Subject: Petrol pressure washer for contractors and hire fleets

Hello,

Our customers clean yards, plant and façades where there is no mains power. We need a cold-water petrol pressure washer on wheels, 3,000 a year. Our dealers stock and service one engine, so please build round it: 389 cc, 8.2 kW at 3,600 rpm, 12 V electric start. Its keyed shaft is 25 mm, in a flange with a 41.28 mm pilot recess and four M8 holes on a 127 mm circle.

We want at least 200 bar at the pump and 17 L/min at the gun. Water comes from a tap at up to 10 bar through a G3/4 hose fitting. Users often shut the gun for several minutes with the engine running, and that must not harm the pump. They also need to draw detergent. The gun should reach 8 m from the machine and take less than 100 N at the middle of the hand. The pump's bearings should last 1,500 working hours.

One person pushes it over gravel and down kerbs, with up to 300 N at a grip 950 to 1,200 mm high. It must pass an 800 mm gate with its hose stowed, and have 70 mm of ground clearance. In the van it gets knocked by other kit. There it may be 800 mm high and, without gun and hose, 1,000 mm long. Keep it under 100 kg without fuel. Hose, gun and lance travel on the machine.

We make outdoor power equipment. We have our own metalwork, machining, moulding, coating and assembly, and the usual suppliers of castings, forgings, pressings, extrusions, sintered parts, rubber, heat treatment and plating.

Regards,
Product manager, outdoor equipment

# The design

**What the machine has to bear**

- Pressure: I plan for spraying at about 210 bar and a trip at 230 bar. A 16 mm plunger then pushes with 23.0 MPa × 201 mm² = 4.6 kN.
- Handle: 300 N at the grip, 496 mm above the pivot, gives 149 N m.
- Kerbs: 100 kg landing on two wheels at 3 g puts 1.5 kN on each.

**1. Fitting the flow to 8.2 kW**

Three plungers of 16 mm with a 17 mm stroke sweep 10.25 cm³ a turn. At 1,763 rpm that is 18.1 L/min. Water power at 210 bar is 18.1 × 210 / 600 = 6.3 kW, or about 7.3 kW from the engine at 87% efficiency. At the trip it is 8.0 kW.

I expect about 95% of the swept water to be delivered. A 16 mm stroke would give only 16.2 L/min; 17 mm gives 16.2 × 17 / 16 = 17.2 L/min. A trip at 248 bar would then ask 8.6 kW, more than the engine has, so the unloader trips at 230 bar. Flow and power both have narrow margins on estimated losses, so neither is shown until flow and engine speed are measured. At this flow a 1.35 mm orifice would spray at 227 to 248 bar, about at the trip or past it. So the nozzle's orifice is drilled to 1.40 mm, which a test has to confirm.

**2. Slowing the pump**

Direct drive at 3,600 rpm with half the stroke gives the same flow and plunger force. It also halves the ball bearing's hours at 228 bar, from an estimated 2,000 to 1,000. Even at 210 bar that leaves only about 1,280, below the 1,500 asked. So a pinion of 24 teeth drives a wheel of 49, module 2, on 73 mm centres. Both are case-hardened steel in an oil-filled aluminium case. A spigot on the case enters the engine's pilot, and two hollow dowels hold the gear centres.

**3. Holding 230 bar**

- The manifold is forged brass with drilled galleries. Each 24 mm packing bore pushes it off with 10.4 kN. Two bores deliver at once at most, so its eight M6 screws carry 2.6 kN each on average, and the end ones up to 4.2 kN.
- The plungers are hardened stainless. Each runs in two water seals and one oil seal. The room between the water seals opens to the inlet, so the second seal sees only feed pressure.
- The crankshaft is one piece, so the rods have split big ends.

**4. Letting the gun shut with the engine running**

A plain relief valve would circulate the water at full pressure. Even a litre in the loop would take up 17.2 × 230 / 600 = 6.6 kW and warm by 1.6 °C each second. I use an unloader instead. Trapped hose pressure lifts a piston and holds the bypass open, so the pump circulates at low pressure.

The piston's step is 40 mm², and pump pressure holds the cone shut over 18 mm². With a spring load of 502 N it trips at 502 / (40.1 − 18.3) ≈ 23.0 MPa. A bought thermal valve dumps water at 60 °C if the gun stays shut too long.

**5. A frame that takes the knocks**

A flat chassis would carry the drive but leave it exposed, and would need separate posts for handle and hose. I bend two side loops from 30 × 2 mm tube, all at one radius of 65 mm. The top rails' undersides are 653 mm up and the engine's highest point is at 577 mm. A folded 3 mm deck joins the loops. The drive stands on five rubber feet, four under the engine and one under the pump.

**6. Moving 100 kg by hand**

Two wheels and a stand would make the user tip and balance the machine at each move. Four pneumatic wheels carry it all. Their 16 mm stub axles see 1.5 kN × 45 mm = 68 N m, or 170 MPa, about half of what C45 steel yields at.

The axles don't steer. With 100 kg centred 260 mm ahead of the rear axle, lifting the front wheels would mean pressing down on the grip, 210 mm behind that axle, with 981 × 260 / 210 = 1.2 kN. So the user has to drag the wheels round.

If the wheels are blocked, a push at the grip can tip the machine. With the front axle only 240 mm ahead of the centre of mass, 873 × 240 / 1,080 = 194 N would do it. So the axle stands 390 mm ahead, on a longer deck and lower rails, and the axles are 650 mm apart. Now it takes 893 × 390 / 1,080 = 322 N at the estimated 91 kg. With hose and gun off it is 86 kg, centred about 6 mm further forward, as the hose hangs behind: 844 × 384 / 1,080 = 300 N. The longer wheelbase costs about 115 mm of length and 2 kg, and makes turning heavier.

**7. A handle that folds but doesn't slip**

Each side takes 75 N m. Friction alone, at a coefficient of 0.2 and a mean radius of 11 mm, would need 34 kN of clamping; a hand-tightened M10 knob gives a few kN. So two 6 mm pins a side cross the joint at 10 mm radius. Each bears 149 N m / (4 × 10 mm) = 3.7 kN, or 132 MPa in shear, little for hardened steel. Undo both handwheels, draw back the rings that hold the pins, and the handle folds forward by 90 degrees. The handle tube sees 64 MPa at the pivot and yields at 235.

**8. Gun and hose**

The gun's poppet shuts on a 5.2 mm seat, so 230 bar holds it with 488 N. The trigger's nose bears 9.8 mm from its pivot and the hand pulls about 70 mm from it: 488 × 9.8 / 70 = 68 N, plus a newton or two for the spring. A wire hook on the top rail carries the coil, with the gun above it.

**How the pieces are made at 3,000 a year**

- Frame tubes and handle: CNC bent, welded in jigs, powder coated.
- Deck, plates and brackets: laser cut and folded, with an inside radius of one thickness.
- Pump and gear cases, covers and rods: die-cast aluminium, with draft and 0.8 mm of stock on machined faces.
- Manifold, unloader housing and gun valve: hot-forged brass, with 3 degrees of draft and straight drilled passages.
- Crankshaft, plungers, poppet and valve seats: turned, hardened and ground.
- Gears: turned, hobbed, broached and case-hardened.
- Axles, bosses, rings and valve caps: turned from bar.
- Gun shells, trigger, grips and bypass housing: moulded in glass-filled nylon.
- Bought: engine, wheels, battery, hose, nozzle, couplings, check valves, bearings, seals and screws.

**Order of assembly**

1. Weld and coat the frame. Fit faceplate and rubber feet.
2. Press the needle bearing into the crankcase. Insert plungers and rods from the rear, pass the crankshaft in from the side, then fit the rod caps and covers.
3. Fit oil seals, loaded manifold and unloader.
4. Fit the gear cover and wheel, then the gear case with its pinion. Bolt the pump to the engine.
5. Slide the drive in from the hose side, over the foot studs.
6. Fit axles, wheels, battery, handle and hook.
7. Build and hang the gun, then coil the hose on. Set the trip pressure with a shim.

**Check against the brief**

- Engine: met, with a 25 mm keyed bore, a 41.24 mm spigot and four M8 on 127 mm.
- Tap feed: G3/4 met. The 10 bar put about 5 MPa on the nylon bypass housing; its creep at 60 °C is to be worked out.
- 200 bar at the pump: to be tested. A perfect 1.40 mm orifice passes 17.2 L/min at 173 bar; a discharge coefficient of 0.90 to 0.94 makes that 196 to 214, and the hose adds about 4. That is 200 to 218 at the pump, with nothing to spare at the lower end. Losses in gun and coupling, still to be worked out, bring it nearer the trip, so the test may still change the orifice.
- 17 L/min at the gun: not shown yet. 16.2 × 17 / 16 = 17.2 rests on the estimated 95%; if under 94% is measured, the stroke must grow.
- Gun shut for minutes: unloader and thermal valve are there for it; how fast the circulating water warms is to be worked out, then tested.
- Detergent: met, by an injector in the outlet coupling and the nozzle's low-pressure setting.
- 8 m reach: met. The coil holds 7.1 m, and lead and tail about 2 m more.
- Trigger under 100 N: met, about 70 N.
- 1,500 hours: estimated 2,000 for the ball bearing, to be tested; not shown for the needle bearing.
- 300 N at the grip: the lock pins and handle tube bear it; the welds of the pivot bosses are to be calculated and tested. With blocked wheels the machine tips at about 322 N, and at about 300 N with hose and gun off, when it is lightest. That leaves nothing to spare, so the front axle must move further forward, for which the folded length leaves 86 mm; then it is to be tried at 300 N in that state.
- One person over gravel and kerbs: the axles bear the drop on two wheels; a landing on one and the force to turn are to be worked out, and pushing and turning tested.
- Grip height: met, 1,080 mm in 950 to 1,200.
- 800 mm gate: met, about 690 mm with the hose hung.
- 70 mm clearance: met, 78 mm under the battery strap's bolts.
- Van height: met, 694 of 800 mm, folded. Length: met, 914 mm folded and 997 mm with the handle up, of 1,000.
- Under 100 kg: estimated at 91 kg, not shown until weighed.
- Knocks in the van: seen from above, engine and pump lie within the outline of the side loops, but the sides between the rails are open; a test must show whether they need a bar.
- Stowage of hose, gun and lance: met, but the hung lance stands about 200 mm ahead of the front wheels. The buyer has yet to agree to that; otherwise the lance needs clips of its own.

Weak spots that stay open:

- The crankshaft slopes an estimated 5 to 7 minutes of arc in its needle bearing at full pressure, more than catalogues advise. A stiffer shaft or a bearing that allows the slope must come before the endurance test.
- The wall round each rod dowel is only 1.2 mm; the dowels only locate the cap, but the bosses must be thickened.
- The fixed wheels make turning heavy. If it takes over 300 N, the front ones must swivel.

design.py (build123d, millimetres) builds the pieces and their assembly, and ends with product, the parts list, where each made piece names the folder of its shop programs. Its other words: bodies: what moves as one, the first standing still; joins: how the copies of a body hold; joints: a tree, each at 0 in the pose drawn; flexible: thin and springy; stops: copies that meet at the end of a range; loops: pins that close a linkage; couples: gears, screws, belts and cables; followers: pushed along until they touch; rolls: how it runs on the floor; springs: their two ends; cables: drawn only; order: each copy with the way it comes from, and how far; show: about six seconds of the product at work; along: threaded on before the wire is fixed; yearly: how many are made in a year; spec: the ratings, loads, sizes and flows of such a product; turn: leaves its place by turning; tolerances: datums, sizes and fits that matter, by piece. Part 1 of 4:

FILE: design.py
"""Petrol pressure washer: tube frame, 8.2 kW engine, reduction gear, three-plunger pump, unloader, hose, gun and lance."""
from collections import namedtuple
from functools import cache
from math import acos, asin, atan, cos, degrees, hypot, pi, radians, sin, sqrt, tan

from build123d import *


# Frame: x runs back toward the handle, the hose hangs on the -y side
TUBE, TUBE_WALL, BEND = 30, 2, 65
LOW_Y, TOP_Y, LOW_Z, TOP_Z = 175, 240, 96, 668  # half widths and heights of the lower and upper rails
TOE_X, NOSE_X, NOSE_Z, REAR_X, CROSS_Z = -280, -171, 377, 595, 292
SPLICE_X = 440  # butt weld under the deck
SLOPE_RISE = TOP_Z - NOSE_Z  # the front slopes at 45 degrees
FLARE = (TOP_Y - LOW_Y) / (SLOPE_RISE * sqrt(2))
SLOPE = Plane((NOSE_X, 0, NOSE_Z), (1, 0, 1), (-1, 0, 1))
COPE = 5  # a coped tube ends this far short of the other's axis
THICK, THIN = 3, 1.5  # sheet; every inside bend radius is one thickness
DECK_X, DECK_Y, DECK_Z, DECK_SIDE, DECK_END = (-210, 510), 193, 133, 50, 44
DRAINS, DECK_VENT = [(272, -135), (272, 135)], (300, 17)
PLATE_Z, PLATE_LIP = 14, 16  # the sloping plates' face above the tubes' middle
LOWER_PLATE, FACEPLATE, FACEPLATE_TOP = (66, 170), (243, 374), 44  # along the slope
TAB, TAB_BOLT, TAB_HOLE, TAB_AT, TOP_X = (32, 22, 18), 21, 7, 268, 103
GROMMETS, GROMMET_HOLE = [(TOP_X, -110), (TOP_X, 110)], 20
RAIL_X, RAIL_Y, RAIL_Z, RAIL_H = (568, 622), 236, 556, 18
PIVOT_Z, HANDLE_X, HANDLE_Y, HANDLE_Z, BOSS_L = 584, 690, 190, 1080, 36
BOSS_Y, SPIGOT = HANDLE_Y + BOSS_L / 2, 16
LOCK_D, LOCK_T, LOCK_PIN, LOCK_R, LOCK_IN = 34, 8, 6, 10, 6  # two pins a side cross the handle's joint and bear 150 N m
HANDLE_STOP = PIVOT_Z - TUBE / 2 - 0.2  # the rail's rear lip
WHEEL_D, WHEEL_W, AXLE_X, TRACK, HUB = 244, 84, (-170, 480), 245, 56  # the front axle stands far forward, so that a push of 300 N doesn't tip the machine
AXLE, AXLE_Z, SOCKET_D, SOCKET_Y, AXLE_PIN_Y, AXLE_PIN = 16, WHEEL_D / 2, 22, (130, 200), 146, 5
WIRE, WIRE_BEND, HOOK_X, HOOK_Y, HOOK_Z = 8, 12, (358, 422), (-273, -392), (524, 600)
BATTERY, BATTERY_Y, STRAP_BOLT_Y, TRAY_T, TRAY_LIP = (77, 181, 167), 30, 116, 2, 11
TRAY = Pos(612, BATTERY_Y, DECK_Z - DECK_END)  # under the battery's rear edge, low enough for it to pass under the cross tube

# Drive: x along the crankshaft from the middle plunger, the plungers point to -y
BUFFER_H, SHAFT_H = 20, 130
PUMP = Pos(12, 105, DECK_Z + BUFFER_H + SHAFT_H)
MODULE, PINION_TEETH, WHEEL_TEETH, BACKLASH = 2, 24, 49, 0.1
CENTRES = MODULE * (PINION_TEETH + WHEEL_TEETH) / 2
PLUNGER, STROKE, PITCH, ROD_L = 16, 17, 33, 48  # 10.25 cm3 a turn at 1,763 rpm sweep 18.1 L/min and take 7.3 kW at 210 bar
THROWS = [(-PITCH, 60), (0, 180), (PITCH, 300)]
PLUNGERS = [x for x, _ in THROWS]
CRANKPIN, CRANKPIN_W, PIN_FILLET, WEB, JOURNAL, NEEDLE_JOURNAL, SEAL_JOURNAL = 26, 20, 2, 44, 25, 40, 30
CROSSHEAD, WRIST, WRIST_L, FORK, PLUNGER_L, ROD_SCREW = 25, 12, 22, 14.4, 92.5, 18.5
CASE, CASE_WALL, CASE_REAR, CASE_FRONT, CASE_SIDE, CASE_FOOT, GUIDE_Y = (116, 96), 5, 41, -108, 75, -60, -42
PAD, PAD_BOLTS, REGISTER, FIN_PITCH, GASKET = 76, 56, 52, 9, 1
BEARING_D, BEARING_W = 62, 17  # 6305: 2,000 hours at 228 bar
BEARING_X, NEEDLE_X, OIL_SEAL_Y, RING_Y, PACKING_Y = -71.5, 49.5, -90, (-97, -111), -123
CASE_CORNER, OIL_SEAL_D, RING_D, PACKING_D = 5.5, 26, 30, 24
REAR_SCREWS = [(k * (CASE[0] / 2 - CASE_CORNER), s * (CASE[1] / 2 - CASE_CORNER)) for k in (-1, 0, 1) for s in (-1, 1)]
HEAD_SCREWS = [(k * PITCH / 2, z) for k in (-3, -1, 1, 3) for z in (-14, 14)]
PAD_SCREWS = [(a * PAD_BOLTS / 2, b * PAD_BOLTS / 2) for a in (-1, 1) for b in (-1, 1)]
FOOT_SCREWS, BREATHER = [(-40, 20), (-40, -70)], (27.5, 24, 50)
REAR_DRAIN = (26, -35)  # level with the crankcase's floor
HEAD_SIDE, HEAD_TOP, HEAD_SEAT, HEAD_FRONT, HEAD_PARTING = 62, 55, -150, -174, -130  # the manifold
VALVE_Y, VALVE_BORE, VALVE_H, CAP_L = -145, 19, 17, 20
OUTLET, INLET = (-135, 30), (-122, -32)  # y and z of the two galleries
SEAL_T, EYE_W = 1.5, 25  # bonded seals, banjo eyes
UNLOADER = Pos(-HEAD_SIDE - SEAL_T - EYE_W / 2, OUTLET[0] - 20, OUTLET[1])
UNLOADER_TOP, UNLOADER_NECK, UNLOADER_BOTTOM, UNLOADER_MOUTH, SEAT_Z, CHECK_Y = 45, 31, -22, -42, -8, -14
BYPASS_Z, BYPASS_TOP, BYPASS_MOUTH = INLET[1] - OUTLET[1], -31, -26
ADJUSTER_Z, ADJUSTER_L, SPRING_Z, SPRING_L, KNOB_D, KNOB_H = UNLOADER_NECK, 51, 50, 26, 32, 54
SHIM = 0.5
GEAR_X, GEAR_W, BELL_END, NECK_END, ADAPTOR_T = 92, 24, 134, 175, 7.5
PINION_X, PINION_BEARINGS, PINION_SEAL, PINION_END = GEAR_X - 1, (123, 139.85), 160, 170
PINION_D, PINION_TRACK, SHAFT, SHAFT_L = 40, 38, 25, 63
PILOT_D, PILOT_IN = 41.28, 3  # the engine's pilot recess, 1 5/8 inch as in SAE J609
GEAR_LUGS, GEAR_TIES = [(47, 47), (-88, 45), (-88, -45), (47, -47)], [(-43, 63), (-125, 0), (-43, -63)]  # the ties also hold the adaptor
GEAR_PAD, GEAR_PLUG_X = 62, 116
ADAPTOR_SCREWS = [(-x - CENTRES, y) for x, y in GEAR_TIES]
ENGINE_SCREWS = [(a * 45, b * 45) for a in (-1, 1) for b in (-1, 1)]  # the engine's four M8 on a 127 circle
ENGINE = PUMP * Pos(NECK_END + ADAPTOR_T, -CENTRES, 0)
ENGINE_FEET, CYLINDER_TILT = [(x, y) for x in (45, 165) for y in (-118, 88)], 20
BRACKET_X, BRACKET_Y, PUMP_FOOT = (-55, -3), (-12, 150), (-25, 8)
FEET = [PUMP_FOOT, *[(ENGINE.position.X + x, ENGINE.position.Y + y) for x, y in ENGINE_FEET]]

# Gun: x runs back along the barrel, y is up, the origin lies in the valve's outlet
GUN_TILT, GRIP_D, GRIP_X, GRIP_ANGLE = 2.4, 40, (-465, -85), 41
GUN = Location(Plane((546, HOOK_Y[0] - (WIRE + GRIP_D) / 2, 647), (cos(radians(GUN_TILT)), 0, sin(radians(GUN_TILT))), (0, -1, 0)))
PIPE, PIPE_WALL, PIPE_THREAD, PIPE_IN = 12, 2.5, 15, 12  # ends M12 x 1: their length, and how far they screw in
OUTLET_PIPE_L, BARREL_L, LANCE_L, INLET_PIPE_L, PIPE_SOCKET_L = 80, 404, 440, 122, 25
SHELL_H, SHELL_WALL = 16, 2.5
SHELL = [(-58, -16), (-58, 17), (-38, 21), (61, 22), (63, 0), (57, -17), (70, -38), (134, -92), (108, -122), (80, -114), (74, -86), (14, -34.5), (-42, -34.5)]
GUARD = [(-51, -22), (-25, -126), (48, -150), (88, -115)]
SHELL_SCREWS = [(-38, -18), (43, 6), (92, -104)]
TRIGGER_PIVOT, TRIGGER_W, TRIGGER_PULL = (-18, -12), 12, 18
POPPET_Y, POPPET_SEAT, VALVE_W, VALVE_FRONT, VALVE_END, VALVE_TOP, LINK_X = -21, 23, 18, -4, 47, 13, 16
VALVE_PIN = (6, TRIGGER_PIVOT[1])  # passes the trigger's 500 N from the valve back into the shells
DOWN_GRIP = Vector(cos(radians(GRIP_ANGLE)), -sin(radians(GRIP_ANGLE)), 0)
INLET_PORT = Vector(25, POPPET_Y, 0) + DOWN_GRIP * 34
HOSE_D, HOSE_BORE, COIL, COIL_R, BUNDLE_R = 15, 8, (404, -348, 386.4), 174, 19

X, Y, Z = Vector(1, 0, 0), Vector(0, 1, 0), Vector(0, 0, 1)
LOW = (Align.CENTER, Align.CENTER, Align.MIN)
CUT = Mode.SUBTRACT
LEAD = 30  # degrees of a lead-in for seals and bearings
# how: drill, flat (flat floor), fine (bored or reamed), lead (into a bore of that size), tap (with its pilot hole), thread (tapped in a hole that is there)
Bore = namedtuple("Bore", "at way d depth how pitch", defaults=("drill", 0))
Facing = namedtuple("Facing", "at way w h")
Groove = namedtuple("Groove", "d z w")


def facing(at, out):
    """The plane through a point that looks along out."""
    out = Vector(out).normalized()
    across = Y if abs(out.X) > 0.99 else X - out * out.X
    return Plane(at, across, out)


def on(at, out):
    return Location(facing(at, out))


def peg(at, way, d, length, draft=0, mode=Mode.ADD):
    with Locations(on(at, way)):
        if draft:
            return Cone(d / 2, d / 2 - length * tan(radians(draft)), length, align=LOW, mode=mode)
        return Cylinder(d / 2, length, align=LOW, mode=mode)


def block(xs, ys, zs, radius=0, mode=Mode.ADD):
    box = Solid.make_box(xs[1] - xs[0], ys[1] - ys[0], zs[1] - zs[0], Plane((xs[0], ys[0], zs[0])))
    add(box.fillet(radius, box.edges()) if radius else box, mode=mode)


def pad(plane, at, w, h, radius, length, draft, mode=Mode.ADD):
    with BuildSketch(plane) as outline:
        with Locations(at):
            RectangleRounded(w, h, radius)
    extrude(outline.sketch, length, taper=draft, mode=mode)


def hexagon(flats, z0, z1, mode=Mode.ADD):
    with BuildSketch(Plane.XY.offset(z0)) as outline:
        RegularPolygon(flats / 2, 6, major_radius=False)
    extrude(outline.sketch, z1 - z0, mode=mode)


def turned(outside, inside=None, grooves=(), flats=0):
    """A round piece from its outside and inside, each as (diameter, z) with z rising; flats: of hexagon bar."""
    inside = inside or [(0, outside[0][1]), (0, outside[-1][1])]
    with BuildPart() as part:
        with BuildSketch(Plane.XZ):
            Polygon(*[(d / 2, z) for d, z in outside + inside[::-1]], align=None)
            for groove in grooves:
                with Locations((groove.d / 2, groove.z)):
                    Rectangle(20, groove.w, align=(Align.MIN, Align.MIN), mode=CUT)
        revolve(axis=Axis.Z)
        if flats:
            hexagon(flats, outside[0][1], outside[-1][1], Mode.INTERSECT)
    return part.part


def barrel(d, z0, z1, edge=0):
    return [(d - 2 * edge, z0), (d, z0 + edge), (d, z1 - edge), (d - 2 * edge, z1)] if edge else [(d, z0), (d, z1)]


def ring(inner, outer, width, z=0):
    return turned(barrel(outer, z, z + width), barrel(inner, z, z + width))


def pilot(cut):
    return cut._replace(d=round(cut.d - cut.pitch + 0.01, 1), depth=cut.depth + 2 * cut.pitch, how="drill")


def lead_mouth(cut):
    return cut.d + 2 * cut.depth * tan(radians(LEAD))


def machine(cuts):
    for cut in cuts:
        if isinstance(cut, Facing):
            with Locations(on(cut.at, -cut.way)):
                Box(cut.w, cut.h, 6, align=LOW, mode=CUT)
            continue
        if cut.how == "lead":
            peg(cut.at, cut.way, lead_mouth(cut), cut.depth + 1, LEAD, CUT)
            continue
        point = cut.d / 2 * tan(radians(20)) * (cut.how == "drill")
        add(on(cut.at, cut.way) * turned(barrel(cut.d, -30 * (cut.how == "flat"), cut.depth), [(0, -30 * (cut.how == "flat")), (0, cut.depth + point)]), mode=CUT)
        if cut.how == "tap":
            machine([pilot(cut)])


def bent(points, d, radius, wall=0):
    with BuildPart() as part:
        with BuildLine() as path:
            FilletPolyline(*points, radius=radius)
        with BuildSketch(facing(points[0], Vector(points[1]) - Vector(points[0]))):
            Circle(d / 2)
            if wall:
                Circle(d / 2 - wall, mode=CUT)
        sweep(path=path.line)
    return part.part


def strip(points, width, radius):
    """A band along a line with rounded corners."""
    points = [Vector(point) for point in points]
    ways = [(b - a).normalized() for a, b in zip(points, points[1:])]
    mitres = [Z.cross(a + b) / (1 + a.dot(b)) * width / 2 for a, b in zip(ways[:1] + ways, ways + ways[-1:])]
    right, left = [[point + mitre * side for point, mitre in zip(points, mitres)] for side in (-1, 1)]
    with BuildSketch() as band:
        Polygon(*right, *left[::-1], align=None)
        for k, (a, b) in enumerate(zip(ways, ways[1:]), 1):
            inner, outer = (left[k], right[k]) if a.cross(b).Z > 0 else (right[k], left[k])
            fillet(band.vertices().sort_by_distance(inner)[0], radius - width / 2)
            fillet(band.vertices().sort_by_distance(outer)[0], radius + width / 2)
    return band.face()


def folded(plane, points, t, width):
    """Sheet whose middle runs through points, as wide to both sides of the plane."""
    extrude(plane * strip(points, t, 1.5 * t), width / 2, both=True)


# ---- Frame


def side_tube_path(side):
    return [(x, side * y, z) for x, y, z in [(SPLICE_X, LOW_Y, LOW_Z), (TOE_X, LOW_Y, LOW_Z), (NOSE_X, LOW_Y, NOSE_Z), (NOSE_X + SLOPE_RISE, TOP_Y, TOP_Z),
                                             (REAR_X, TOP_Y, TOP_Z), (REAR_X, TOP_Y, CROSS_Z), (REAR_X, 0, CROSS_Z)]]


def side_tube_holes(side):
    hook = [Bore((x, -TOP_Y - TUBE / 2, TOP_Z), Y, WIRE + 0.5, TUBE + 1) for x in HOOK_X if side < 0]
    return [Bore((REAR_X, side * (TOP_Y - TUBE / 2), PIVOT_Z), Y * side, SPIGOT + 0.2, 8), *hook]


def make_side_tube(side):
    with BuildPart() as tube:
        add(bent(side_tube_path(side), TUBE, BEND, TUBE_WALL))
        machine(side_tube_holes(side))
    return tube.part


POST_PATH = [(SPLICE_X, 0, LOW_Z), (REAR_X, 0, LOW_Z), (REAR_X, 0, CROSS_Z - COPE)]
POST_COPE = [Bore((REAR_X, -TUBE / 2 - 1, CROSS_Z), Y, TUBE, TUBE + 2)]


def make_rear_post():
    with BuildPart() as post:
        add(bent(POST_PATH, TUBE, BEND, TUBE_WALL))
        machine(POST_COPE)
    return post.part


def make_deck():
    (front, rear), top, side = DECK_X, DECK_Z - THICK / 2, DECK_Y - THICK / 2
    with BuildPart() as deck:
        folded(Plane.YZ.offset((front + rear) / 2), [(-side, DECK_Z - DECK_SIDE), (-side, top), (side, top), (side, DECK_Z - DECK_SIDE)], THICK, rear - front - 4 * THICK)
        front, rear = front + THICK / 2, rear - THICK / 2
        folded(Plane.XZ, [(front, DECK_Z - DECK_END), (front, top), (rear, top), (rear, DECK_Z - DECK_END)], THICK, 2 * LOW_Y - TUBE - 1)
        with BuildSketch(Plane.XZ.offset(SOCKET_Y[0] - 1), Plane.XZ.offset(-SOCKET_Y[1])):  # notches for the axle sockets
            with Locations(*[(x, AXLE_Z + 10) for x in AXLE_X]):
                SlotCenterToCenter(20, SOCKET_D + 0.4, rotation=90)
        extrude(amount=SOCKET_Y[1] - SOCKET_Y[0] + 1, mode=CUT)
        with BuildSketch(Plane.XY.offset(DECK_Z)):
            with Locations(*FEET):
                Circle(4.5)
            with Locations(*DRAINS):  # under the engine's oil drains
                Circle(25)
            with Locations(DECK_VENT):
                Circle(60)
        extrude(amount=-THICK, mode=CUT)
    return deck.part


SOCKET_L, SOCKET_BORE = SOCKET_Y[1] - SOCKET_Y[0], AXLE + 0.4
AXLE_PIN_HOLE = [Bore((0, SOCKET_D / 2, AXLE_PIN_Y - SOCKET_Y[0]), -Y, AXLE_PIN, SOCKET_D + 1)]
AXLE_L, WHEEL_WASHER = SOCKET_L + HUB + 0.5, 6  # the nut clamps its washer on the axle's shoulder, and the hub has end play
AXLE_SHAPE = [(AXLE - 2.05, 0), (AXLE - 0.05, 1), (AXLE - 0.05, AXLE_L), (12, AXLE_L), (12, AXLE_L + 23), (10, AXLE_L + 24)]


def make_axle_socket():
    with BuildPart() as socket:
        add(ring(SOCKET_BORE, SOCKET_D, SOCKET_L))
        machine(AXLE_PIN_HOLE)
    return socket.part


def make_stub_axle():
    with BuildPart() as axle:
        add(turned(AXLE_SHAPE))
        machine(AXLE_PIN_HOLE)
    return axle.part


def make_rear_rail():
    front, rear, top = RAIL_X[0] + THICK / 2, RAIL_X[1] - THICK / 2, RAIL_Z - THICK / 2
    with BuildPart() as rail:
        folded(Plane.XZ, [(front, RAIL_Z - RAIL_H), (front, top), (rear, top), (rear, HANDLE_STOP)], THICK, 2 * RAIL_Y)
        for side in (-1, 1):
            peg((REAR_X, side * TOP_Y, RAIL_Z), -Z, TUBE + 0.1, THICK, mode=CUT)
    return rail.part


def tube_y(along):
    """Half the distance between the sloping tubes."""
    return LOW_Y + FLARE * along


def between_tubes(start, end, inset):
    return Face(Wire.make_polygon([(start, inset - tube_y(start)), (end, inset - tube_y(end)), (end, tube_y(end) - inset), (start, tube_y(start) - inset)]))


def chord(height):
    """From a sloping tube's middle to its wall, at a height above the middle."""
    return sqrt(TUBE**2 / 4 - height**2) * hypot(1, FLARE)


def make_lower_plate():
    (start, end), face = LOWER_PLATE, PLATE_Z - THIN / 2
    with BuildPart() as plate:
        folded(Plane.XZ, [(start, PLATE_Z - PLATE_LIP), (start, face), (end, face), (end, PLATE_Z - PLATE_LIP)], THIN, 2 * TOP_Y)
        extrude(between_tubes(start - 5, end + 5, chord(0) + 0.5), 50, both=True, mode=Mode.INTERSECT)
        extrude(Pos(0, 0, PLATE_Z - THIN) * between_tubes(start + 3 * THIN, end - 3 * THIN, chord(PLATE_Z - THIN)), THIN)
        for y in (-45, 45):
            peg((start + 14, y, PLATE_Z), -Z, 7, THIN, mode=CUT)
    return plate.part


FACE_TOP_Z = SLOPE.from_local_coords((FACEPLATE[1], 0, PLATE_Z - THIN / 2)).Z + THIN / 2


def tab_place(y, slant, side):
    """A tab whose lip lies on a tube that passes at y, at a slant."""
    return Pos(0, side * (y - (TUBE / 2 + TAB_BOLT) * hypot(1, slant)), -THIN - THICK) * Rot(0, 0, side * (90 + degrees(atan(slant))))


TABS = [*[Location(SLOPE) * Pos(TAB_AT, 0, PLATE_Z) * tab_place(tube_y(TAB_AT), FLARE, s) for s in (-1, 1)],
        *[Pos(TOP_X, 0, FACE_TOP_Z) * tab_place(tube_y((TOP_X - NOSE_X) * sqrt(2)), FLARE * sqrt(2), s) for s in (-1, 1)]]


def make_tab():
    lip = TAB_BOLT - THICK / 2
    with BuildPart() as tab:
        folded(Plane.XZ, [(TAB_BOLT - TAB[0], THICK / 2), (lip, THICK / 2), (lip, THICK - TAB[2])], THICK, TAB[1])
        peg((0, 0, 0), Z, TAB_HOLE, THICK, mode=CUT)
    return tab.part


def make_faceplate():
    (start, end), face, run = FACEPLATE, PLATE_Z - THIN / 2, FACEPLATE_TOP / sqrt(2)
    to_slope = Location(SLOPE).inverse()
    with BuildPart() as plate:
        folded(Plane.XZ, [(start, PLATE_Z - PLATE_LIP), (start, face), (end, face), (end + run, face - run)], THIN, 2 * TOP_Y)
        extrude(between_tubes(start - 5, end + 50, chord(0) + 2), 50, both=True, mode=Mode.INTERSECT)
        with Locations(*[to_slope * tab for tab in TABS]):
            Cylinder(TAB_HOLE / 2, 12, mode=CUT)
        with Locations(*[to_slope * Pos(x, y, FACE_TOP_Z) for x, y in GROMMETS]):
            Cylinder(GROMMET_HOLE / 2, 6, mode=CUT)
        with BuildSketch(Plane.XY.offset(PLATE_Z)):  # spare hole for a key switch
            with Locations((start + 24, 130)):
                SlotOverall(26, 20)
        extrude(amount=-THIN, mode=CUT)
    return plate.part


FRAME_BOSS_L = TOP_Y - TUBE / 2 - BOSS_Y
FRAME_BOSS = [(TUBE - 1, 0), (TUBE, 0.5), (TUBE, FRAME_BOSS_L), (SPIGOT, FRAME_BOSS_L), (SPIGOT, FRAME_BOSS_L + 12), (SPIGOT - 2, FRAME_BOSS_L + 13)]
HANDLE_BOSS, HANDLE_BORE = barrel(TUBE, 0, BOSS_L, 0.5), 10.5
LOCK_RING, LOCK_PINS = barrel(LOCK_D, 0, LOCK_T, 0.5), [X * LOCK_R, X * -LOCK_R]
LOCK_RING_HOLES = [Bore(at, Z, LOCK_PIN - 0.02, LOCK_T + 2, "fine") for at in LOCK_PINS]
HANDLE_BOSS_HOLES = [Bore(at, Z, LOCK_PIN + 0.2, BOSS_L + 1) for at in LOCK_PINS]
FRAME_BOSS_HOLES = [Bore(at.rotate(Axis.Z, turn), Z, LOCK_PIN + 0.3, LOCK_IN + 1.5) for at in LOCK_PINS for turn in (0, 90)]  # upright and folded
HANDLE_PATH = [(x, s * HANDLE_Y, z) for s in (-1, 1) for x, z in [(REAR_X + COPE, PIVOT_Z), (HANDLE_X, PIVOT_Z), (HANDLE_X, HANDLE_Z)][::-s]]
HANDLE_COPES = [Bore((REAR_X, s * (HANDLE_Y + TUBE / 2 + 1), PIVOT_Z), Y * -s, TUBE, TUBE + 2) for s in (-1, 1)]


def bush(shape, bore, holes):
    with BuildPart() as part:
        add(turned(shape, barrel(bore, 0, shape[-1][1])))
        machine(holes)
    return part.part

def make_frame_boss():
    return bush(FRAME_BOSS, 10, FRAME_BOSS_HOLES)


def make_handle_boss():
    return bush(HANDLE_BOSS, HANDLE_BORE, HANDLE_BOSS_HOLES)


def make_lock_ring():  # drawn back by hand, with its pins, once the handwheel is undone
    return bush(LOCK_RING, HANDLE_BORE, LOCK_RING_HOLES)


def make_handle():
    with BuildPart() as handle:
        add(bent(HANDLE_PATH, TUBE, BEND, TUBE_WALL))
        machine(HANDLE_COPES)
    return handle.part


def over_barrel(x, side):
    """Height of a wire that lies on or under the barrel grip."""
    return GUN.position.Z + (x - GUN.position.X) * tan(radians(GUN_TILT)) + side * (GRIP_D + WIRE) / 2 / cos(radians(GUN_TILT))


HOOK_STUD = 16

HOOK_LEG = [(-TOP_Y + TUBE / 2 + 11, TOP_Z), (HOOK_Y[0], TOP_Z), (HOOK_Y[0], HOOK_Z[0]), (HOOK_Y[1], HOOK_Z[0]), (HOOK_Y[1], HOOK_Z[1])]
HOOK_PATH = [(HOOK_X[0], *p) for p in HOOK_LEG] + [(HOOK_X[1], *p) for p in HOOK_LEG[::-1]]
CRADLE_X, PEG_X, PEG_L = HOOK_X[0] + WIRE, HOOK_X[1] + WIRE, 56
CRADLE_PATH = [(CRADLE_X, HOOK_Y[0] - y, over_barrel(CRADLE_X, -1) + z) for y, z in [(0, 36), (0, 0), (GRIP_D + WIRE, 0), (GRIP_D + WIRE, 24)]]
PEG = barrel(WIRE, 0, PEG_L, 0.5)
COLLAR, COLLAR_FLATS, COLLAR_BORE = [(15.2, 0), (15.2, 4.3), (12.6, 5)], 13, WIRE + 0.1


def make_hose_hook():
    return bent(HOOK_PATH, WIRE, WIRE_BEND)


def make_hook_collar():  # welded on, so that no thread weakens the leg
    return turned(COLLAR, barrel(COLLAR_BORE, 0, COLLAR[-1][1]), flats=COLLAR_FLATS)


def make_gun_cradle():
    return bent(CRADLE_PATH, WIRE, WIRE_BEND)


def make_gun_peg():
    return turned(PEG)


STRAP_BOLTS = [Vector(-BATTERY[0] / 2, s * STRAP_BOLT_Y, 0) for s in (-1, 1)]


def make_battery_tray():
    wall, lip, top, floor = -BATTERY[0] - TRAY_T / 2, 0.5 + TRAY_T / 2, DECK_END + TRAY_T / 2, -TRAY_T / 2
    with BuildPart() as tray:
        folded(Plane.XZ.offset(BATTERY_Y), [(wall - 41, top), (wall, top), (wall, floor), (lip, floor), (lip, TRAY_LIP)], TRAY_T, 2 * LOW_Y - TUBE - 0.2)
        for at in STRAP_BOLTS:
            peg(at, -Z, 7, TRAY_T, mode=CUT)
        pad(Plane.XY, (-BATTERY[0] / 2, 0), 44, 150, 15, -TRAY_T, 0, CUT)
    return tray.part


STRAP_W, STRAP_BEND, STRAP_EAR = 28, 3, 12
STRAP_SIDE = BATTERY[1] / 2 + THIN / 2 + 0.3
STRAP_PATH = [(-BATTERY[0] / 2, s * y, z + THIN / 2) for s in (-1, 1) for y, z in [(STRAP_BOLT_Y + STRAP_EAR, 0), (STRAP_SIDE, 0), (STRAP_SIDE, BATTERY[2])][::-s]]


def make_battery_strap():
    with BuildPart() as strap:
        extrude(Plane.YZ.offset(-BATTERY[0] / 2) * strip([point[1:] for point in STRAP_PATH], THIN, STRAP_BEND), STRAP_W / 2, both=True)
        for at in STRAP_BOLTS:
            peg(at, Z, 7, THIN, mode=CUT)
    return strap.part


BRACKET_Z = (DECK_Z + BUFFER_H, PUMP.position.Z + CASE_FOOT)
BRACKET_SCREWS = [(PUMP.position.X + x, PUMP.position.Y + y, BRACKET_Z[1] - THICK) for x, y in FOOT_SCREWS]


def make_pump_bracket():
    web, low, high = BRACKET_X[0] + THICK / 2, BRACKET_Z[0] + THICK / 2, BRACKET_Z[1] - THICK / 2
    with BuildPart() as bracket:
        folded(Plane.XZ.offset(-sum(BRACKET_Y) / 2), [(BRACKET_X[1], low), (web, low), (web, high), (BRACKET_X[1], high)], THICK, BRACKET_Y[1] - BRACKET_Y[0])
        peg((*PUMP_FOOT, BRACKET_Z[0]), Z, 9, THICK, mode=CUT)
        for at in BRACKET_SCREWS:
            peg(at, Z, 7, THICK, mode=CUT)
    return bracket.part




def bell_corners(grow):
    """The radii round both gears, grown from the room that they turn in, and where their tangents begin and end."""
    big, small = 55 + grow, 36 + grow
    s = (big - small) / CENTRES
    c = sqrt(1 - s * s)
    return big, small, (-big * s, -big * c), (-big * s, big * c), (-CENTRES - small * s, small * c), (-CENTRES - small * s, -small * c)


def bell(grow):
    big, small, a, b, c, d = bell_corners(grow)
    return Face(Wire([Edge.make_three_point_arc(a, (big, 0), b), Edge.make_line(b, c), Edge.make_three_point_arc(c, (-CENTRES - small, 0), d), Edge.make_line(d, a)]))


def spigot(at, way, d, length):
    """Turns a joint face and the register that stands on it."""
    with BuildSketch(facing(at, way)) as face:
        Rectangle(300, 200)
        Circle(d / 2, mode=CUT)
    extrude(face.sketch, length + 5, mode=CUT)
    peg(Vector(at) + way * length, way, d + 8, 5, mode=CUT)


def tie_web(x, y):
    """From a tie's boss to the wall."""
    return Pos(x, y) * Rot(0, 0, -75 * y / abs(y or 1)) * Pos(10, 0) * Face.make_rect(20, 6.4)


STOCK = 0.8  # on die-cast faces that are machined
GEAR_FLANGE, DOWEL, DOWELS = 8, 10, GEAR_LUGS[::2]  # two hollow dowels keep the gears' centres
NECK_SPIGOT = (PILOT_D - 0.04, ADAPTOR_T + PILOT_IN)  # passes the adaptor and centres the case on the engine


@cache
def gear_case_casting():
    """The outside and the core; the shafts run along z, the pinion lies toward -x."""
    parting = GEAR_X - STOCK
    joint = Plane.XY.offset(parting)
    length, neck = NECK_END + STOCK - parting, Vector(-CENTRES, 0, parting)
    with BuildPart() as outside:
        extrude(joint * bell(8), GEAR_FLANGE + STOCK, taper=2)
        extrude(joint * bell(4), BELL_END - parting, taper=1.5)
        peg(neck, Z, 80, PINION_BEARINGS[0] + 18 - parting, 1.5)
        peg(neck, Z, 74, length, 1)
        peg(neck + Z * length, Z, PILOT_D + 3 * STOCK, NECK_SPIGOT[1], 2)
        for x, y in GEAR_LUGS:
            peg((x, y, parting), Z, 17, GEAR_FLANGE + STOCK, 2)
        for x, y in GEAR_TIES:
            peg((x, y, parting), Z, 18, length, 0.7)
            extrude(joint * tie_web(x, y), (BELL_END - parting if y else length) - 1, taper=0.7)
        for turn in (-90, 0, 90):  # pads for drain, sight glass and breather
            pad(joint.rotated((0, 0, turn)), (GEAR_PAD - 6.5, 0), 15.4, 32 if turn == 0 else 25, 2, BELL_END - parting - 1, 1)
        for x, y in GEAR_TIES:
            peg((x, y, NECK_END + STOCK), -Z, 9.8, length / 2, 0.8, CUT)
    with BuildPart() as core:
        extrude(joint * bell(0), BELL_END - 4 - parting, taper=1.5)
        boss = Plane((-CENTRES, 0, BELL_END), X, -Z)
        peg(boss.origin, -Z, 78, BELL_END - PINION_BEARINGS[0] + 4.5, 2, CUT)
        for turn in (-78, 78):
            pad(boss.rotated((0, 0, turn)), (38, 0), 12, 6, 1, BELL_END - PINION_BEARINGS[0] + 4.5, 2, CUT)
        peg(neck, Z, 68 - STOCK, PINION_BEARINGS[0] + 15 - STOCK - parting, 0.6)
        peg((-CENTRES, 0, PINION_BEARINGS[0]), Z, 62 - STOCK, PINION_SEAL + 7 - STOCK - PINION_BEARINGS[0], 0.6)
        peg((-CENTRES, 0, PINION_SEAL), Z, PINION_TRACK + 6, PINION_END + 1.5 - PINION_SEAL, 3)
        peg((-CENTRES, 0, PINION_END), Z, SHAFT + 9, NECK_END + NECK_SPIGOT[1] + STOCK - PINION_END, 2)
        for x, y in GEAR_TIES:
            peg((x, y, parting), Z, 9.8, length / 2, 0.8)
    return outside.part, core.part


GEAR_CASE_CUTS = [
    Facing((-33, 0, GEAR_X), Z, 210, 150), Bore((-CENTRES, 0, GEAR_X), Z, 61.98, PINION_SEAL + 7 - GEAR_X, "fine"), Bore((-CENTRES, 0, GEAR_X), Z, 67.98, PINION_BEARINGS[0] + 15 - GEAR_X, "fine"),
    *[Bore((x, y, GEAR_X), Z, 9, GEAR_FLANGE + 1) for x, y in GEAR_LUGS], *[Bore((x, y, GEAR_X), Z, DOWEL, DOWEL / 2 + 0.5, "fine") for x, y in DOWELS],
    Bore((-CENTRES, 0, PINION_BEARINGS[0] - 4.5), Z, 67.98, 0.5, "lead"), Bore((-CENTRES, 0, PINION_BEARINGS[0] + 15), Z, 61.98, 1, "lead"),
    *[cut for way, d in ((-Y, 16), (Y, 16), (-X, 27)) for at in [way * -GEAR_PAD + Z * GEAR_PLUG_X] for cut in (Facing(at - Z * 4, way, 40, 46), Bore(at, way, d, 13, "tap", 1.5))]]
CIRCLIP_GROOVE = Groove(71, PINION_BEARINGS[0] - 2.65, 2.65)


def make_gear_case():
    outside, core = gear_case_casting()
    with BuildPart() as case:
        add(outside)
        add(core, mode=CUT)
        machine(GEAR_CASE_CUTS)
        spigot((-CENTRES, 0, NECK_END), Z, *NECK_SPIGOT)
        peg((-CENTRES, 0, CIRCLIP_GROOVE.z), Z, CIRCLIP_GROOVE.d, CIRCLIP_GROOVE.w, mode=CUT)
    return case.part


COVER_FLOOR, COVER_HUB, CRANK_SEAL_X = CASE_SIDE + 6, CASE_SIDE + 9, CASE_SIDE + 1.5


@cache
def gear_cover_casting():
    parting, back = GEAR_X + STOCK, CASE_SIDE - STOCK
    joint = facing((0, 0, parting), -Z)
    with BuildPart() as outside:
        extrude(joint * bell(6), parting - back, taper=2)
        for x, y in GEAR_LUGS + GEAR_TIES:
            peg((x, y, parting), -Z, 16.6, parting - back, 2)
        for x, y in GEAR_TIES:
            extrude(joint * tie_web(x, -y), parting - back - 1, taper=2)
        peg((0, 0, back), -Z, REGISTER + 2 * STOCK, 5, 2)
    with BuildPart() as core:
        extrude(joint * bell(0), parting - COVER_FLOOR, taper=3)
        peg((0, 0, COVER_FLOOR), Z, 58, COVER_HUB - COVER_FLOOR, 5, CUT)
        peg((0, 0, COVER_HUB), -Z, 47 - STOCK, COVER_HUB - CRANK_SEAL_X - STOCK, 3)
        peg((0, 0, COVER_HUB), -Z, 43, COVER_HUB - back + 5, 3)
        for x, y in GEAR_LUGS + GEAR_TIES:
            peg((x, y, parting), -Z, 6.3, parting - back, 1.5)
    return outside.part, core.part


GEAR_COVER_CUTS = [Facing((-33, 0, GEAR_X), -Z, 210, 150), Bore((0, 0, GEAR_X), -Z, 47, GEAR_X - CRANK_SEAL_X, "fine"),
                   *[Bore((x, y, GEAR_X), -Z, 8, 20, "tap", 1.25) for x, y in GEAR_LUGS + GEAR_TIES], *[Bore((x, y, COVER_FLOOR), -Z, 8.5, 8) for x, y in PAD_SCREWS],
                   *[Bore((x, y, GEAR_X), -Z, DOWEL, DOWEL / 2 + 0.5, "fine") for x, y in DOWELS]]
SPIGOT_D, SPIGOT_L = REGISTER - 0.04, 5
CORD, CORD_LINE, CORD_GROOVE = 2, 3, (2.5, 1.5)  # an O-ring in a groove lets case and cover bolt up metal to metal


def make_gear_cover():
    outside, core = gear_cover_casting()
    with BuildPart() as cover:
        add(outside)
        add(core, mode=CUT)
        machine(GEAR_COVER_CUTS)
        with BuildSketch(Plane.XY.offset(GEAR_X)):
            add(bell(CORD_LINE + CORD_GROOVE[0] / 2))
            add(bell(CORD_LINE - CORD_GROOVE[0] / 2), mode=CUT)
        extrude(amount=-CORD_GROOVE[1], mode=CUT)
        spigot(Z * CASE_SIDE, -Z, SPIGOT_D, SPIGOT_L)
    return cover.part


def make_gear_o_ring():
    line = bell(CORD_LINE).outer_wire()
    with BuildPart() as seal:
        with BuildSketch(facing(line @ 0, line % 0)):
            Circle(CORD / 2)
        sweep(path=line)
    return seal.part


ADAPTOR, ADAPTOR_BORE, SINK = (126, 148), 42, 18


def make_engine_adaptor(stock=0):
    with BuildPart() as plate:
        with BuildSketch(Plane.XY.offset(-stock)):
            RectangleRounded(*ADAPTOR, 22)
            Circle(ADAPTOR_BORE / 2, mode=CUT)
            with Locations(*ENGINE_SCREWS):
                Circle(4.5, mode=CUT)
        extrude(amount=ADAPTOR_T + 2 * stock)
        with Locations(*[(x, y, ADAPTOR_T + stock) for x, y in ADAPTOR_SCREWS]):
            CounterSinkHole(4.5, SINK / 2 + stock, counter_sink_angle=90)
    return plate.part


def gear_outline(teeth):
    pitch, pressure = MODULE * teeth / 2, radians(20)
    base, root, tip = pitch * cos(pressure), pitch - 1.25 * MODULE, pitch + MODULE
    involute = lambda r: tan(acos(min(base / r, 1))) - acos(min(base / r, 1))
    half = lambda r: (pi * MODULE - 2 * BACKLASH) / 4 / pitch + involute(pitch) - involute(r)
    foot = root + 0.35 * MODULE
    flank = [(r, half(r)) for r in (foot + (tip - foot) * k / 4 for k in range(5))]
    corner = (root, half(foot) + 0.25 * MODULE / root)
    with BuildSketch() as outline:
        with BuildLine():
            for k in range(teeth):
                at = lambda r, a: (r * cos(a + 2 * pi * k / teeth), r * sin(a + 2 * pi * k / teeth))
                for side in (-1, 1):
                    Spline(*[at(r, side * a) for r, a in [corner, *flank]])
                Line(at(tip, -half(tip)), at(tip, half(tip)))
                Line(at(*corner), at(root, 2 * pi / teeth - corner[1]))
        make_face()
    return outline.sketch


KEY_W, KEY_H, KEY_SUNK, KEYWAY_TO = 8, 7, 4, 15.8  # DIN 6885 on a shaft of 25
GEAR_BORE, PLUG_D, PLUG_DEPTH, TIGHT = JOURNAL + 0.03, 34, 5, 0.012
PINION = [*barrel(MODULE * (PINION_TEETH + 2), PINION_X, PINION_BEARINGS[0]), *barrel(PINION_D + TIGHT, PINION_BEARINGS[0], PINION_BEARINGS[1] + 12.5),
          (PINION_TRACK, PINION_BEARINGS[1] + 15), (PINION_TRACK, PINION_END - 2), (PINION_TRACK - 1.5, PINION_END)]  # the bearings pass clear over the seal's track
PINION_BORE = [*barrel(PLUG_D, PINION_X, PINION_X + PLUG_DEPTH), *barrel(SHAFT + 0.03, PINION_X + PLUG_DEPTH, PINION_END)]
PINION_GROOVE = [Groove(37.5, PINION_BEARINGS[0] + 15, 1.85)]
CLAMP_RING, CLAMP_BORE = barrel(36, 0, 4, 0.5), 8.5


def keyway(z0, z1):
    block((0, KEYWAY_TO), (-KEY_W / 2, KEY_W / 2), (z0, z1), mode=CUT)


def make_pinion():
    with BuildPart() as pinion:
        extrude(Pos(0, 0, PINION_X) * gear_outline(PINION_TEETH), PINION_BEARINGS[0] - PINION_X, Z)
        add(turned(PINION[2:], grooves=PINION_GROOVE))
        add(turned(PINION_BORE), mode=CUT)
        keyway(PINION_X, PINION_END)
    return pinion.part


def make_gear_wheel():
    with BuildPart() as wheel:
        extrude(gear_outline(WHEEL_TEETH), GEAR_W, Z)
        peg((0, 0, 0), Z, GEAR_BORE, GEAR_W, mode=CUT)
        keyway(0, GEAR_W)
    return wheel.part


def make_clamp_ring():
    return turned(CLAMP_RING, barrel(CLAMP_BORE, 0, 4))


# ---- Pump

SIDE_SPIGOT = (BEARING_D - 0.04, CASE_SIDE + BEARING_X)
BEARING_DEPTH = SIDE_SPIGOT[1] + BEARING_W


@cache
def crankcase_casting():
    """The outside, the core from the rear, the pins from the front, and the slides' cores from both sides and from below."""
    rear, front, side_face, foot = CASE_REAR + STOCK, CASE_FRONT - STOCK, CASE_SIDE + STOCK, CASE_FOOT - STOCK
    inside_front, boss = CASE_FRONT + CASE_WALL, side_face - CASE[0] / 2 + 4
    joint, web = Plane.XZ.offset(-rear), Plane.ZX.offset(inside_front)
    with BuildPart() as outside:
        pad(joint, (0, 0), *CASE, CASE_CORNER, rear - front, 1)
        for k in range(-4, 4):
            pad(joint, ((k + 0.5) * 11, CASE[1] / 2 - 1), 5, 14, 1.8, rear + 100, 0.5)
        pad(joint, (BREATHER[0], BREATHER[2] - 5), 30, 12.4, 2, rear - BREATHER[1] + 15, 1)
        for x, y in FOOT_SCREWS:
            peg((x, y, foot), Z, 13, 17, -2)
        for way, bearing in ((-X, BEARING_D), (X, REGISTER)):
            side = facing(way * (side_face - boss), way)
            pad(side.offset(0.2), (-94, 0), 22, 23, 3, 4, -5, CUT)
            peg(way * side_face, -way, bearing + 10, boss, -1.5)
            for y, z in PAD_SCREWS:
                peg(way * side_face + Vector(0, y, z), -way, 15, boss, -1.5)
            for turn in (-45, 45):
                pad(side.rotated((turn, 0, 0)), (0, 0), 72, 7.6, 1, boss - 1, 1.5)
            for k in range(8):
                pad(side, (-72, (k - 3.5) * FIN_PITCH), 62, 4.2, 1.2, 10, 2)
    with BuildPart() as core:
        pad(joint, (0, 0), CASE[0] - 2 * CASE_WALL, CASE[1] - 2 * CASE_WALL, 4, rear - inside_front, 1)
        for x, z in REAR_SCREWS:
            peg((x, rear, z), -Y, 9, rear - inside_front, -0.8, CUT)
        for x in PLUNGERS:
            peg((x, GUIDE_Y, 0), -Y, CROSSHEAD + 4.5, GUIDE_Y - inside_front, -1.5, CUT)
        pad(web, (0, 0), 9.6, CASE[0], 2, GUIDE_Y - inside_front, 1.5, CUT)
        for x, _ in HEAD_SCREWS[::2]:
            pad(web, (0, x), 40, 12, 5.5, 15, 2, CUT)
        for z in (-REGISTER / 2, REGISTER / 2):  # ribs that stop the needle bearing
            pad(web, (z, CASE[0] / 2 - CASE_WALL), 6.6, 15, 1.5, 14 - inside_front, 0.5, CUT)
    with BuildPart() as pins:
        for x in PLUNGERS:
            peg((x, front, 0), Y, CROSSHEAD - STOCK / 2, GUIDE_Y - front, 0.7)
            peg((x, front, 0), Y, OIL_SEAL_D - STOCK / 2, OIL_SEAL_Y - STOCK - front, 1.2)
        for x, z in HEAD_SCREWS:
            peg((x, front, z), Y, 4.6, 14, 1.5)
            peg((x, front, z / 2.2), Y, 4.2, 15, 1)  # cores out the wall beside the seals
    slides = []
    for way, bores in ((-X, [(BEARING_D, BEARING_DEPTH), (BEARING_D - 8, 27)]), (X, [(REGISTER, CASE_SIDE - NEEDLE_X)])):
        with BuildPart() as slide:
            for d, depth in bores:
                peg(way * side_face, -way, d - STOCK, depth, 1.5)
            for y, z in PAD_SCREWS:
                peg(way * side_face + Vector(0, y, z), -way, 6.3, 18, 1.5)
        slides.append(slide.part)
    with BuildPart() as below:
        for x, y in FOOT_SCREWS:
            peg((x, y, foot), Z, 4.6, 13, 1.5)
    return outside.part, core.part, pins.part, *slides, below.part


CRANKCASE_CUTS = [
    Facing((0, CASE_REAR, -3), -Y, 160, 130), *[Bore((x, CASE_REAR, z), -Y, 5, 12, "tap", 0.8) for x, z in REAR_SCREWS],
    Facing((0, CASE_FRONT, 0), Y, 120, 100), *[Bore((x, CASE_FRONT, z), Y, 6, 15, "tap", 1) for x, z in HEAD_SCREWS],
    *[Bore((x, CASE_FRONT, 0), Y, d, y - CASE_FRONT, "fine") for x in PLUNGERS for d, y in ((CROSSHEAD, GUIDE_Y + 1), (OIL_SEAL_D, OIL_SEAL_Y))],
    *[Bore((x, CASE_FRONT, 0), Y, OIL_SEAL_D, 0.4, "lead") for x in PLUNGERS],
    *[cut for s, d in ((-1, BEARING_D), (1, REGISTER)) for cut in [Facing((s * CASE_SIDE, 0, 0), X * -s, 80, 80), *[Bore((s * CASE_SIDE, 0, 0), X * -s, d + 4, *cut) for cut in ((3.2, "fine"), (0.9, "lead"))],
                                                                   *[Bore((s * CASE_SIDE, y, z), X * -s, 8, 15.5, "tap", 1.25) for y, z in PAD_SCREWS]]],
    *[Bore((-CASE_SIDE, 0, 0), X, d, depth, "fine") for d, depth in ((BEARING_D - 8, 25), (BEARING_D - 0.02, BEARING_DEPTH), (BEARING_D, SIDE_SPIGOT[1] + 0.3))],
    Bore((CASE_SIDE, 0, 0), -X, REGISTER - 0.04, CASE_SIDE - NEEDLE_X, "fine"), Bore((CASE_SIDE, 0, 0), -X, REGISTER, SPIGOT_L + 0.3, "fine"),
    Facing((FOOT_SCREWS[0][0], -20, CASE_FOOT), Z, 20, 130), *[Bore((x, y, CASE_FOOT), Z, 6, 11, "tap", 1) for x, y in FOOT_SCREWS],
    Bore(Vector(BREATHER), -Z, 25, 0, "flat"), Bore(BREATHER, -Z, 16, 13, "tap", 1.5)]
LEAK_SLOT = (4, 2.5)  # from each locating ring down to the open
WINDOW_Y, WINDOW_D, WINDOW_W, WINDOW_RISE = OIL_SEAL_Y + 2, 20, 5, 8  # in the top of each guide: vents the room between crosshead and oil seal


def make_crankcase():
    outside, *cores = crankcase_casting()
    with BuildPart() as case:
        add(outside)
        for core in cores:
            add(core, mode=CUT)
        machine(CRANKCASE_CUTS)
        for x in PLUNGERS:
            block((x - LEAK_SLOT[0] / 2, x + LEAK_SLOT[0] / 2), (CASE_FRONT, CASE_FRONT + LEAK_SLOT[1]), (-50, 0), mode=CUT)
            peg((x, WINDOW_Y, WINDOW_RISE), Y, WINDOW_D, WINDOW_W, mode=CUT)
    return case.part


REAR_FLANGE, REAR_BOSS = 5, 17

@cache
def rear_cover_casting():
    with BuildPart() as outside:
        pad(Plane.XY, (0, 0), *CASE, CASE_CORNER, REAR_FLANGE, 2)
        pad(Plane.XY, (0, 0), 86, 68, 8, 12, 3)
        for k in range(-3, 4):
            pad(Plane.XY, (0, k * FIN_PITCH), CASE[0] - 6, 3.6, 1.2, REAR_BOSS, 2)
        peg((*REAR_DRAIN, 0), Z, 25.6, REAR_BOSS, 2)
    with BuildPart() as core:
        pad(Plane.XY, (0, 0), 79, 61, 5, 8.5, 3)
        peg((*REAR_DRAIN, 0), Z, 13.6, REAR_BOSS, 2)
        for x, y in REAR_SCREWS:
            peg((x, y, 0), Z, 5.9, REAR_FLANGE, 2)
    return outside.part, core.part


DRAIN = (*REAR_DRAIN, REAR_BOSS - STOCK)
REAR_COVER_CUTS = [Bore(DRAIN, -Z, 28, 0, "flat"), Bore(DRAIN, -Z, 16, 14, "tap", 1.5)]


def make_rear_cover():
    outside, core = rear_cover_casting()
    with BuildPart() as cover:
        add(outside)
        add(core, mode=CUT)
        machine(REAR_COVER_CUTS)
    return cover.part


def make_rear_gasket():
    with BuildPart() as gasket:
        with BuildSketch():
            RectangleRounded(CASE[0] + 0.4, CASE[1] + 0.4, CASE_CORNER + 0.2)
            RectangleRounded(CASE[0] - 2 * CASE_WALL, 73, 5, mode=CUT)
            with Locations(REAR_DRAIN):
                Circle(8, mode=CUT)
            with Locations(*REAR_SCREWS):
                Circle(2.6, mode=CUT)
        extrude(amount=GASKET)
    return gasket.part


SIDE_PLATE, SIDE_BOSS = 6, 11


@cache
def side_cover_casting():
    with BuildPart() as outside:
        pad(Plane.XY.offset(-STOCK), (0, 0), PAD, PAD, 10, SIDE_PLATE + STOCK, 2)
        peg((0, 0, 0), Z, 44, SIDE_BOSS, 5)
        for turn in (-45, 45):
            pad(Plane.XY.rotated((0, 0, turn)), (0, 0), 62, 4, 1, SIDE_BOSS - 1, 3)
        peg((0, 0, -STOCK), -Z, BEARING_D + 2 * STOCK, SIDE_SPIGOT[1], 2)
    with BuildPart() as core:
        peg((0, 0, -SIDE_SPIGOT[1] - STOCK), Z, BEARING_D - 8, SIDE_SPIGOT[1] + STOCK + 2.5, 3)
        peg((0, 0, 0), Z, 24.7, SIDE_BOSS, 3)
    return outside.part, core.part

SIDE_COVER_CUTS = [Bore((0, 0, 0), Z, 27, SIDE_BOSS + 4, "tap", 1.5), *[Bore((x, y, 0), Z, 9, SIDE_PLATE + 1) for x, y in PAD_SCREWS]]


def make_side_cover():
    outside, core = side_cover_casting()
    with BuildPart() as cover:
        add(outside)
        add(core, mode=CUT)
        spigot((0, 0, 0), -Z, *SIDE_SPIGOT)
        machine(SIDE_COVER_CUTS)
    return cover.part


CRANK_END, WEB_END, NEEDLE_END = GEAR_X + GEAR_W - 0.5, NEEDLE_X - 0.5, NEEDLE_X + 20
CRANK = [(JOURNAL - 1.5, BEARING_X - 4.5), (JOURNAL + TIGHT, BEARING_X - 3.75), (JOURNAL + TIGHT, BEARING_X + BEARING_W), *barrel(33, BEARING_X + BEARING_W, -WEB_END), (WEB, -WEB_END), (WEB, WEB_END), (NEEDLE_JOURNAL, WEB_END),
         (NEEDLE_JOURNAL, NEEDLE_END), (NEEDLE_JOURNAL - 2, NEEDLE_END + 1), (SEAL_JOURNAL, NEEDLE_END + 1), (SEAL_JOURNAL, GEAR_X - 2), (SEAL_JOURNAL - 1, GEAR_X), (JOURNAL, GEAR_X), (JOURNAL, CRANK_END - 0.5), (JOURNAL - 1, CRANK_END)]
CRANK_GROOVE = [Groove(23.9, BEARING_X - 1.3, 1.3)]
CRANK_BOLT = Bore((0, 0, CRANK_END), -Z, 8, 18, "tap", 1.25)
CRANK_KEY_X, CRANK_KEY_L = GEAR_X + GEAR_W / 2 - 0.5, 20


def throw(angle):
    return Vector(STROKE / 2, 0, 0).rotate(Axis.Z, angle)


def make_crankshaft():
    with BuildPart() as crank:
        add(turned(CRANK, grooves=CRANK_GROOVE))
        for z, angle in THROWS:
            with BuildSketch(Plane(throw(angle) + Z * z, X, -Y)):
                with Locations(((CRANKPIN - 0.05 + WEB) / 2, 0)):
                    RectangleRounded(WEB, CRANKPIN_W, PIN_FILLET)
            revolve(axis=Axis(throw(angle), Z), mode=CUT)
        with BuildSketch(Plane.YZ.offset(JOURNAL / 2)):
            with Locations((0, CRANK_KEY_X)):
                SlotOverall(CRANK_KEY_L, KEY_W, rotation=90)
        extrude(amount=-KEY_SUNK, mode=CUT)
        machine([CRANK_BOLT])
    return crank.part


ROD_W, SMALL_END_W, CAP_SEAT, ROD_DOWEL = CRANKPIN_W - 2 * PIN_FILLET - 0.5, FORK - 0.4, 8, (7, 6)


def big_end(side):
    """A quarter of a big end as cast, toward +x or -x; it is split so that the crankshaft can go in straight."""
    with BuildSketch() as outline:
        Circle(CRANKPIN / 2 + 5)
        Circle(CRANKPIN / 2 - STOCK, mode=CUT)
        with Locations((side * (30 - STOCK), 0)):
            Rectangle(60, 60, mode=Mode.INTERSECT)
    extrude(outline.sketch, ROD_W / 2, taper=2)
    length = CAP_SEAT + 2 * STOCK + 4 * (side > 0)
    for y in (-ROD_SCREW, ROD_SCREW):
        pad(Plane.XY, (side * (length / 2 - STOCK), y), length, 10.6, 1, 4.7, 2)


@cache
def rod_casting():
    with BuildPart() as rod:
        big_end(1)
        peg((ROD_L, 0, 0), Z, WRIST + 7.5, SMALL_END_W / 2, 3)
        pad(Plane.XY, ((ROD_L + CRANKPIN / 2 + 2) / 2, 0), ROD_L - CRANKPIN / 2 - 2, 13, 1, 3.5, 3)
        peg((ROD_L, 0, SMALL_END_W / 2), -Z, WRIST - STOCK, SMALL_END_W / 2, 3, CUT)
        mirror(about=Plane.XY)
    return rod.part


@cache
def rod_cap_casting():
    with BuildPart() as cap:
        big_end(-1)
        mirror(about=Plane.XY)
    return cap.part


# Two hollow dowels register each cap; rod and cap are bored bolted together, and stay a pair
BIG_END = Bore((0, 0, ROD_W / 2), -Z, CRANKPIN, ROD_W + 0.5, "fine")
SMALL_END = Bore((ROD_L, 0, FORK / 2), -Z, WRIST + 0.04, FORK + 1, "fine")  # 28 MPa at 230 bar
SMALL_END_OIL, BIG_END_OIL = Bore((ROD_L, -11, 0), Y, 2.5, 22), Bore((-CRANKPIN / 2 + 2, 0, 0), -X, 3, 9)


def split_face(way):
    return [Facing((0, 0, 0), way, 54, 20), *[Bore((0, s * ROD_SCREW, 0), way, ROD_DOWEL[0], ROD_DOWEL[1] / 2 + 0.3, "fine") for s in (-1, 1)]]


ROD_CUTS = [*split_face(X), *[Bore((0, s * ROD_SCREW, 0), X, 5, 15, "tap", 0.8) for s in (-1, 1)], SMALL_END_OIL, BIG_END, SMALL_END]
ROD_CAP_CUTS = [*split_face(-X), *[cut for s in (-1, 1) for cut in (Bore((0, s * ROD_SCREW, 0), -X, 5.3, CAP_SEAT + 6), Bore((-CAP_SEAT, s * (ROD_SCREW + 2.5), 0), X, 15, 0, "flat"))], BIG_END_OIL, BIG_END]


def make_connecting_rod():
    with BuildPart() as rod:
        add(rod_casting())
        machine(ROD_CUTS)
    return rod.part


def make_rod_cap():
    with BuildPart() as cap:
        add(rod_cap_casting())
        machine(ROD_CAP_CUTS)
    return cap.part


FORK_END, FORK_ROOT, SKIRT_END, VENT_FLAT = -10, 11, 30, CROSSHEAD / 2 - 1
PLUNGER_SHAPE = [*barrel(CROSSHEAD - 0.05, FORK_END, SKIRT_END, 0.5), (PLUNGER, SKIRT_END), (PLUNGER, PLUNGER_L - 2), (PLUNGER - 1.5, PLUNGER_L)]
PLUNGER_CUTS = [Facing((VENT_FLAT, 0, (FORK_END + SKIRT_END) / 2), -X, 14, SKIRT_END - FORK_END + 2), Bore((VENT_FLAT, 0, 0), -X, WRIST - 0.02, CROSSHEAD + 1, "fine")]


def make_plunger():
    with BuildPart() as plunger:
        add(turned(PLUNGER_SHAPE))
        block((-FORK / 2, FORK / 2), (-20, 20), (FORK_END, FORK_ROOT), mode=CUT)
        machine(PLUNGER_CUTS)  # the flat lets oil past the crosshead
    return plunger.part


LOCATING_L, COLLAR_Z, COMPRESSION_L, SEAL_ROOM, BACK_UP = RING_Y[0] - RING_Y[1], RING_Y[0] - CASE_FRONT, RING_Y[1] - PACKING_Y, 5.5, 1.5
